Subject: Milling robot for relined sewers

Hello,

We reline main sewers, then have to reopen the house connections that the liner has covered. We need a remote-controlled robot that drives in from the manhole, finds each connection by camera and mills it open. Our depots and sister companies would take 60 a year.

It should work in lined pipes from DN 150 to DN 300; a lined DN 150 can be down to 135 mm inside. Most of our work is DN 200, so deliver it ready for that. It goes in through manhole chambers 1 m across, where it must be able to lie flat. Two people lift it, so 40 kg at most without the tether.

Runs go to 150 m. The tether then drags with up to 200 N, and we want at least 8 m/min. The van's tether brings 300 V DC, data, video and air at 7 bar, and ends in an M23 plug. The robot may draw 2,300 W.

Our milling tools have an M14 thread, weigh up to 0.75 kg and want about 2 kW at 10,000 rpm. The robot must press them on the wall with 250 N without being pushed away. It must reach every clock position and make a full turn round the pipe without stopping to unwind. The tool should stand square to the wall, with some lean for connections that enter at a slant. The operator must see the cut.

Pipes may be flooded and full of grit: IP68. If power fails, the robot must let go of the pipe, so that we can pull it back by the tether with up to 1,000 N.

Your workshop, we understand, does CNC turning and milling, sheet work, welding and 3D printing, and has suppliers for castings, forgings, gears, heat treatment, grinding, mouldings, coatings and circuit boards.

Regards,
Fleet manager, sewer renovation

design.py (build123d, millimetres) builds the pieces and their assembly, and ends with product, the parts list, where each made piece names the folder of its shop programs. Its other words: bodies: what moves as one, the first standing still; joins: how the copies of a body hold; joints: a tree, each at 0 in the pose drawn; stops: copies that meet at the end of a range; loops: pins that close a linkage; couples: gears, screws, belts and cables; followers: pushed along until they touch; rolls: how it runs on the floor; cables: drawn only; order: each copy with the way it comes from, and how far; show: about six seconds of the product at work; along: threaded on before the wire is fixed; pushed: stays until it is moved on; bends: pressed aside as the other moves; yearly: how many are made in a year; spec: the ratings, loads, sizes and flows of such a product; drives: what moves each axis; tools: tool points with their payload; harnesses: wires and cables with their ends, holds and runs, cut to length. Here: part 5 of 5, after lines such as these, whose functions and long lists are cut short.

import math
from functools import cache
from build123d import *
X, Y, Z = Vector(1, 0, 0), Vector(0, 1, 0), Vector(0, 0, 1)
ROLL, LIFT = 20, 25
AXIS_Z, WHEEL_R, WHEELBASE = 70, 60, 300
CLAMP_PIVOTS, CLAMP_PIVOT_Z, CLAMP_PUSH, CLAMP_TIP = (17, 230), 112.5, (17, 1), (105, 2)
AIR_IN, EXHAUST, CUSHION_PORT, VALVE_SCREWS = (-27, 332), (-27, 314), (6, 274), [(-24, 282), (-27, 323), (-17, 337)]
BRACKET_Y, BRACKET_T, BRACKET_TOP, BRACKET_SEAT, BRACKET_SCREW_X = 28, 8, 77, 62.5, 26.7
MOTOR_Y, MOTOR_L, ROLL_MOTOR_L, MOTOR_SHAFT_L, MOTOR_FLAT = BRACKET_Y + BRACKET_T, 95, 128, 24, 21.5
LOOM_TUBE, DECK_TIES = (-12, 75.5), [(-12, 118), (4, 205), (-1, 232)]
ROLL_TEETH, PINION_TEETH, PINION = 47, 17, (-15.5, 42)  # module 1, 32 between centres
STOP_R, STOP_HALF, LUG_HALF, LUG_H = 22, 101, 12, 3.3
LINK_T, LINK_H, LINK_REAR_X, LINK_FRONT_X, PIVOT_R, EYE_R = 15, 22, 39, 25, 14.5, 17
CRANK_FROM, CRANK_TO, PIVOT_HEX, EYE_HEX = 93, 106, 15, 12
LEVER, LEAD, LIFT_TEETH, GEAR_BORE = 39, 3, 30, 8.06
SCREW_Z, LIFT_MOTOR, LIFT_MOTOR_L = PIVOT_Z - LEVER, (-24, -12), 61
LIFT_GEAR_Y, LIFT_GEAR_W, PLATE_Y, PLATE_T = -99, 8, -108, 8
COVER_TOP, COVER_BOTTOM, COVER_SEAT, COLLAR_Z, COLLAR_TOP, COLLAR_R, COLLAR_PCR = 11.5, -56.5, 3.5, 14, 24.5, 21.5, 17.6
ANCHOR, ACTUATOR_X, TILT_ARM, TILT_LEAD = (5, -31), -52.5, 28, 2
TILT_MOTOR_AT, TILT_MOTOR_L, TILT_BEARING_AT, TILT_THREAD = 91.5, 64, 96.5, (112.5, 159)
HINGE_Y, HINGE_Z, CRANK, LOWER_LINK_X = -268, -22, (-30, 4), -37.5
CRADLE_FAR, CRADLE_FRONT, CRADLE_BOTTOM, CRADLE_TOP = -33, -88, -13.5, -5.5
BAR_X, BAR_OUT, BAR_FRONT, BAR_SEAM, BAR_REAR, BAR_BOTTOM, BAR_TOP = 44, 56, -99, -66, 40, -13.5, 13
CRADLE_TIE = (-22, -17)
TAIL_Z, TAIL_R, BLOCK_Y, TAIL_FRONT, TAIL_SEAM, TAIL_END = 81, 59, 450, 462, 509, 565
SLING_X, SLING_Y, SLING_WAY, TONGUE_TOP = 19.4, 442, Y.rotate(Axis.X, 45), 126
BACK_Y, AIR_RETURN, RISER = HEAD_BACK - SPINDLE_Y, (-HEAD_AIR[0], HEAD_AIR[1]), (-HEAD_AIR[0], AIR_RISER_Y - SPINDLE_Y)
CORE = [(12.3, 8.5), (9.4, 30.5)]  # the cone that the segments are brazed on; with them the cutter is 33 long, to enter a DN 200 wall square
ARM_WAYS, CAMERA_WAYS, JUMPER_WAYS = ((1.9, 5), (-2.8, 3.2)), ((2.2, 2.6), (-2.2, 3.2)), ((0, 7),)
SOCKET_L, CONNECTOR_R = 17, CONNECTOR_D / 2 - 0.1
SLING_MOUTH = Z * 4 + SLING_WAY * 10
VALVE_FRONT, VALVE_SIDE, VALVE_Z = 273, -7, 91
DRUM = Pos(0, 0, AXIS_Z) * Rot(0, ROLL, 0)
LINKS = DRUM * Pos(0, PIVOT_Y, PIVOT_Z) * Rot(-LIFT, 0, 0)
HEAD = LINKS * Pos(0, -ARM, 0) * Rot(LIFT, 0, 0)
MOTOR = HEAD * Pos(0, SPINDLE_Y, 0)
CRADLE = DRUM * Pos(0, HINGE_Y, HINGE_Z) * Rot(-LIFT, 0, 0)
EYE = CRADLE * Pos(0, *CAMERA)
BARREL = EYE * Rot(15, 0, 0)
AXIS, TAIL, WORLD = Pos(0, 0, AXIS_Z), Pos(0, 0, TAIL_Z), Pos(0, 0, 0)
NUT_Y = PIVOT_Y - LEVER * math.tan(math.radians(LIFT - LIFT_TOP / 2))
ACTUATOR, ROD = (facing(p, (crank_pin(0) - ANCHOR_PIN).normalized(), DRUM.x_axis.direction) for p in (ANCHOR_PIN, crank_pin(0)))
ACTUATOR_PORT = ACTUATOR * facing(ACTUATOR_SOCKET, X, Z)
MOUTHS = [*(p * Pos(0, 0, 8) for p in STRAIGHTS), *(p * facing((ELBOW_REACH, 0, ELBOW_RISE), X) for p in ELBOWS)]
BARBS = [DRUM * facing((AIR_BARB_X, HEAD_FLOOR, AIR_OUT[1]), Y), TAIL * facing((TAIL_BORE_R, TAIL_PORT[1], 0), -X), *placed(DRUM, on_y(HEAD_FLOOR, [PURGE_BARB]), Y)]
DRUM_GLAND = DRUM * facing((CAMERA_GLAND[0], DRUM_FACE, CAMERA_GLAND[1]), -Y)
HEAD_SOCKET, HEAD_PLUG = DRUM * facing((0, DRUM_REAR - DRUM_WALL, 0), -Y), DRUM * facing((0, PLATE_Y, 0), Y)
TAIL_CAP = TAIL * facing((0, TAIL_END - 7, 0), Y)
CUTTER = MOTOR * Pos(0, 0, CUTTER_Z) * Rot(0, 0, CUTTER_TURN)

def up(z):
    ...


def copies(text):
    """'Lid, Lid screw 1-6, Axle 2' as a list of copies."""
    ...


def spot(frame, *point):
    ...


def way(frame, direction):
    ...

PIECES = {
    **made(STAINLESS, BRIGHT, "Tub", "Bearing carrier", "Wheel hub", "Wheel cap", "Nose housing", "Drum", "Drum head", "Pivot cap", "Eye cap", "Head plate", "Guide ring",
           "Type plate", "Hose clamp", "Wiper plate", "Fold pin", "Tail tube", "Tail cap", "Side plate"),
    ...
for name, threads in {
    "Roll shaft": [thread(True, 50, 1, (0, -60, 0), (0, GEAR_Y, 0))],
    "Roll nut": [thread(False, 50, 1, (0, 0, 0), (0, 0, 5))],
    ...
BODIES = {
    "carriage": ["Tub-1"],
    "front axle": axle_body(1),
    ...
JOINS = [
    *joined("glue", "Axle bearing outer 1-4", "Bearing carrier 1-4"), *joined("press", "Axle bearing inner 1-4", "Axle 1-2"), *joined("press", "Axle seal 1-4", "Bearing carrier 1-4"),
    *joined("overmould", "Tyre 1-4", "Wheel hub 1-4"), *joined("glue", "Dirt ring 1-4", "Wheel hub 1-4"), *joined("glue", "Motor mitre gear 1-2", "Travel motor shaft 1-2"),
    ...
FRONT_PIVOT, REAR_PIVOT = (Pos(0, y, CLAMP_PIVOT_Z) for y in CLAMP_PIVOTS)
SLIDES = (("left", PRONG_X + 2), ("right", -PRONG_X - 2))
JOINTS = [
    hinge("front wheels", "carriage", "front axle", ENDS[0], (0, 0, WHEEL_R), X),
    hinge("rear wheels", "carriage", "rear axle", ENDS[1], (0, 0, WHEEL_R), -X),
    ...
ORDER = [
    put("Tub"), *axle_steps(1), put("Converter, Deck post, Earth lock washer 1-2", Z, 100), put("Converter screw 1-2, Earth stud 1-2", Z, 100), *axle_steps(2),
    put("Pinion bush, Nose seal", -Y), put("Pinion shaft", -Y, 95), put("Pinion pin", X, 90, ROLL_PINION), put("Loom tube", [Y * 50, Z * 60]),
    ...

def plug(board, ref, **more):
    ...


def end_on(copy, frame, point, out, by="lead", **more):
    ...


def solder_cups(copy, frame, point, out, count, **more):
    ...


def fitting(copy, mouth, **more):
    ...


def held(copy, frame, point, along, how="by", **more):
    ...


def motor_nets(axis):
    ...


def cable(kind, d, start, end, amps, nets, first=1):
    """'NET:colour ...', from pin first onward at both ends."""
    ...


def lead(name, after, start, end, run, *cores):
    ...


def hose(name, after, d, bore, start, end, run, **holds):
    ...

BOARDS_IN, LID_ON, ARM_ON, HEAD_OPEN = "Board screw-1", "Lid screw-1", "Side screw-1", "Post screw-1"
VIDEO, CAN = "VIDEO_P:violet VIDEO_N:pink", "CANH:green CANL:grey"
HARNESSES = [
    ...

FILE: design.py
    {"name": "Tilt cable", "after": "Actuator clip-2",
     "ends": {"head": plug("Head", "J3", after=HEAD_OPEN, fitted_in_place=True, keyed="blue housing"),
              "actuator": end_on("Actuator socket-1", ACTUATOR_PORT, (11, 0, 13.5), X, "M8 6", drawn="Actuator plug-1")},
     "holds": {"gland": held("Camera gland-1", DRUM_GLAND, (CAMERA_WAYS[1][0], 0, 2), Z)},
     "runs": [["head", 100, spot(DRUM, 0, -152, 14), "gland", 155, spot(LINKS, -27, -45, 20), spot(LINKS, -26, -68, -5), spot(LINKS, -27, -48, -28), "actuator"]],
     "cables": [cable("6x0.08 PUR robot cable", CAMERA_WAYS[1][1], "head", "actuator", [0.9, 0.9, 0.02], motor_nets("TILT"))]},
    lead("Tilt motor", "Actuator cap-1", end_on("Tilt motor-1", ACTUATOR, (-3, 0, TILT_MOTOR_AT - TILT_MOTOR_L), -Z), solder_cups("Actuator socket-1", ACTUATOR_PORT, (0, 0, -4), -Z, 6), [35],
         "AWG28", [0.9, 0.9, 0.02], motor_nets("TILT")),
    {"name": "Camera cable", "after": "Hinge pin-1",
     "ends": {"head": plug("Head", "J4", after=HEAD_OPEN, fitted_in_place=True, keyed="white housing"), "ring": end_on("Slip ring stator-1", EYE, (-23, 0, -6), -Z)},
     "holds": {"gland": held("Camera gland-1", DRUM_GLAND, (CAMERA_WAYS[0][0], 0, 2), Z), "cradle": held("Cradle-1", CRADLE, (*CRADLE_TIE, CRADLE_TOP + 1.4), Y, "tie")},
     "runs": [["head", 60, "gland", 122, spot(DRUM, -21, -235, 5), "cradle", 56, spot(CRADLE, -23, -33, -3), spot(CRADLE, -27, -46, -2), "ring"]],
     "cables": [cable("3x2x0.05 twisted-pair PUR robot cable", CAMERA_WAYS[0][1], "head", "ring", [0.3, 0.3, 0.1], f"+12V:red GND:black {VIDEO} CAM_M1:yellow CAM_M2:white")]},
    lead("Camera leads", "Lamp board screw-1", plug("Lamp", "J1", out=way(BARREL, Y), after="Camera module-1"), end_on("Slip ring rotor-1", BARREL, (-13, -1.5, 0), X), [11],
         "AWG30", [0.3, 0.3, 0.02], f"+12V:red GND:black {VIDEO}"),
    lead("Swivel leads", "Slip ring rotor-1", end_on("Slip ring rotor-1", BARREL, (-13, 3, 0), X), end_on("Swivel motor-1", BARREL, (-4, 3, 0), -X, "solder"), [8], "AWG30", [0.1],
         "CAM_M1:yellow CAM_M2:white"),

    hose("Socket hose", "Bumper ring-1", 4, 2.5, end_on("Tether socket-1", TAIL_CAP, (8, 0, -5), -Z, "fitting"), fitting("Hose barb-2", BARBS[1] * up(6)), [105, (15, 490, TAIL_Z - 10)]),
    hose("Tail hose", LID_ON, 6, 4, fitting("Tail release ring-1", MOUTHS[7]), fitting("Lid release ring-1", MOUTHS[3]), [244, (52, 460, 137), (0, 395, 168), (-26, 345, 152)]),
    hose("Roll hose", BOARDS_IN, 3, 2, end_on("Clamp valve-1", WORLD, (VALVE_SIDE, 322, VALVE_Z - 8), X, "fitting"),
         end_on("Head socket-1", HEAD_SOCKET, (0, -4.5, -SOCKET_L), -Z, "fitting", after="Head socket-1"),
         [146, (22, 308, 80), (12, 268, 76), "deck", 305, (-10, 125, 67), (LOOM_TUBE[0] - 1, MOTOR_Y, LOOM_TUBE[1] - 3), (LOOM_TUBE[0] - 1, -10, LOOM_TUBE[1] - 3), (-2, -55, AXIS_Z - 3)],
         deck=held("Board carrier-1", WORLD, (*DECK_TIES[1], BRACKET_TOP - 1.6), Y, "tie", after="Board carrier-1")),
    hose("Head hose", HEAD_OPEN, 3, 2, end_on("Head plug-1", HEAD_PLUG, (4, 5, -PLATE_T), -Z, "fitting", after="Head plug-1"), fitting("Hose barb-1", BARBS[0] * up(6), after="Hose barb-1"),
         [61, spot(DRUM, 16, -142, -14)]),
    hose("Purge hose", HEAD_OPEN, 3, 2, end_on("Head plug-1", HEAD_PLUG, (-4, 5, -PLATE_T), -Z, "fitting", after="Head plug-1"), fitting("Purge barb-1", BARBS[2] * up(6), after="Purge barb-1"),
         [65, spot(DRUM, -7, -142, 10)]),
    hose("Cushion hose", "Cushion base-1", 3, 2, end_on("Clamp valve-1", WORLD, (VALVE_SIDE, 290, VALVE_Z), X, "fitting"),
         end_on("Cushion base-1", WORLD, (CUSHION_PORT[0], CUSHION_PORT[1] + 3.5, VALVE_Z), Y, "fitting"), [21]),
    hose("Arm hose", ARM_ON, 4, 2.5, fitting("Straight release ring-1", MOUTHS[0]), fitting("Elbow release ring-3", MOUTHS[6]),
         [100, "clamp", 112, spot(DRUM, 52, -300, 20), "link", 110, spot(DRUM, 48, -370, 60)], clamp=held("Hose clamp-1", CRADLE, (BAR_OUT - 2, -15, 9.6), Y),
         link=held("Left link-1", LINKS, (LINK_FRONT_X + 12.5, -CRANK_TO - 26, -LINK_H / 2 - 2.1), Y, "tie")),
]

product = {
    "name": "Sewer pipe milling robot, DN 150 to 300",
    "yearly": 60,
    "pieces": PIECES,
    "bodies": BODIES,
    "joins": JOINS,
    "joints": JOINTS,
    "stops": [{"joint": "clamp", "at": 0, "between": ["Clamp rail-1", "Lid-1"]},
              {"joint": "lift", "at": -LIFT, "between": ["Lift nut-1", "Lift screw-1"]},
              {"joint": "fold", "at": 0, "between": ["Tail tongue-1", "Tail fork-1"]},
              *({"joint": "roll stop", "at": s * STOP_HALF, "between": ["Stop ring-1", "Tub-1"]} for s in (-1, 1))],
    "loops": [*({"between": [f"{side} slide", "lift nut"], "at": spot(DRUM, x, NUT_Y, SCREW_Z), "axis": way(DRUM, X)} for side, x in SLIDES),
              {"between": ["tilt rod", "head"], "at": spot(ROD, 0, 0, 0), "axis": way(DRUM, X)},
              {"between": ["lower link", "cradle"], "at": spot(CRADLE, LOWER_LINK_X + 2, *CRANK), "axis": way(DRUM, X)},
              *({"between": ["front levers", body], "at": spot(FRONT_PIVOT, 0, *pin), "axis": X} for body, pin in (("push bar", CLAMP_PUSH), ("rail", CLAMP_TIP)))],
    "couples": [{"follows": "front motor", "drive": "front wheels", "ratio": -1, "between": ["Motor mitre gear-1", "Axle mitre gear-1"]},
                {"follows": "rear motor", "drive": "rear wheels", "ratio": 1, "between": ["Motor mitre gear-2", "Axle mitre gear-2"]},
                {"follows": "roll motor", "drive": "arm roll", "ratio": -ROLL_TEETH / PINION_TEETH, "between": ["Pinion shaft-1", "Roll gear-1"]},
                {"follows": "lift screw", "drive": "lift nut", "ratio": -360 / LEAD, "between": ["Lift screw-1", "Lift nut-1"]},
                {"follows": "lift motor", "drive": "lift screw", "ratio": -1, "between": ["Lift gear-2", "Lift gear-1"]},
                {"follows": "tilt screw", "drive": "tilt rod", "ratio": -360 / TILT_LEAD, "between": ["Tilt screw-1", "Tilt nut-1"]}],
    "followers": [{"joint": "roll stop", "between": ["Stop ring-1", "Roll gear-1"], "pushed": True}],
    "bends": [["Wiper-1", part] for part in copies("Camera barrel, Camera bezel, Camera window, Light guide 1-2")],
    "rolls": {"along": -Y, "wheels": [["front wheels", "Tyre-1", "Tyre-2"], ["rear wheels", "Tyre-3", "Tyre-4"]]},
    "drives": [{"joint": "front wheels", "by": copies("Travel motor 1, Travel motor shaft 1"), "rated": 7.5, "peak": 11, "speed": 160},
               {"joint": "rear wheels", "by": copies("Travel motor 2, Travel motor shaft 2"), "rated": 7.5, "peak": 11, "speed": 160},
               {"joint": "arm roll", "by": copies("Roll motor, Roll motor shaft"), "rated": 32, "peak": 42, "speed": 18, "brake": True},
               {"joint": "lift", "by": copies("Lift motor, Lift motor shaft"), "rated": 80, "peak": 100, "speed": 3},
               {"joint": "tilt", "by": copies("Tilt motor, Tilt motor shaft"), "rated": 20, "peak": 28, "speed": 6},
               {"joint": "spindle", "by": copies("Cutter stator, Cutter rotor"), "rated": 1.9, "peak": 3.8, "speed": 60000},  # 2 kW for minutes, under its thermistor
               {"joint": "camera swivel", "by": copies("Swivel motor shaft, Swivel motor"), "rated": 0.25, "peak": 0.35, "speed": 30},
               {"joint": "clamp", "by": copies("Cushion base, Cushion top"), "rated": 42, "peak": 45, "speed": 30}],  # 460 N on the pipe's crown
    "tools": [{"on": "Cutter core-1", "at": spot(CUTTER, 0, 0, CORE[1][1]), "payload_kg": 0.75}],
    # The recovery sling, a coated wire rope
    "cables": [{"d": 6, "finish": "black plastic", "through": [["tail", spot(Pos(SLING_X, SLING_Y, TONGUE_TOP), *SLING_MOUTH), SLING_WAY], ["tail", (19, 472, 158), (-0.2, 0.7, 0.7)],
                                                               ["tail", (0, 486, 172), (-1, 0, 0)], ["tail", (-19, 472, 158), (-0.2, -0.7, -0.7)],
                                                               ["tail", spot(Pos(-SLING_X, SLING_Y, TONGUE_TOP), *SLING_MOUTH), -SLING_WAY]]}],
    "harnesses": HARNESSES,
    "order": ORDER,
    "show": [{"move": {"roll": 150, "lift": -20, "tilt": -25, "arm roll": -20}, "seconds": 1.4}, {"move": {"clamp": 30, "camera swivel": 40}, "seconds": 0.6},
             {"move": {"lift": 10, "tilt": 10, "spindle": 1440}, "seconds": 1.2, "steady": True}, {"move": {"arm roll": -75, "spindle": 2880}, "seconds": 1.2, "steady": True},
             {"move": {"arm roll": -20, "tilt": 22, "camera swivel": 10, "spindle": 4320}, "seconds": 1.2, "steady": True},
             {"move": {"arm roll": 0, "lift": 0, "tilt": 0, "clamp": 0, "camera swivel": 0, "spindle": 5040}, "seconds": 1}],
    "spec": {"grams": 32000, "volts": 300, "watts": 2300, "ip": 68,
             "loads": [{"on": "Cutter core-1", "newtons": 250, "way": way(HEAD, -Z)}, {"on": "Tether socket-1", "newtons": 1000, "way": Y}],
             "flows": [{"of": "air", "bar": 2, "in": spot(MOUTHS[6], 0, 0, -1), "out": spot(MOTOR, *RISER, COVER_TOP - 1), "bore": 2}]},
}
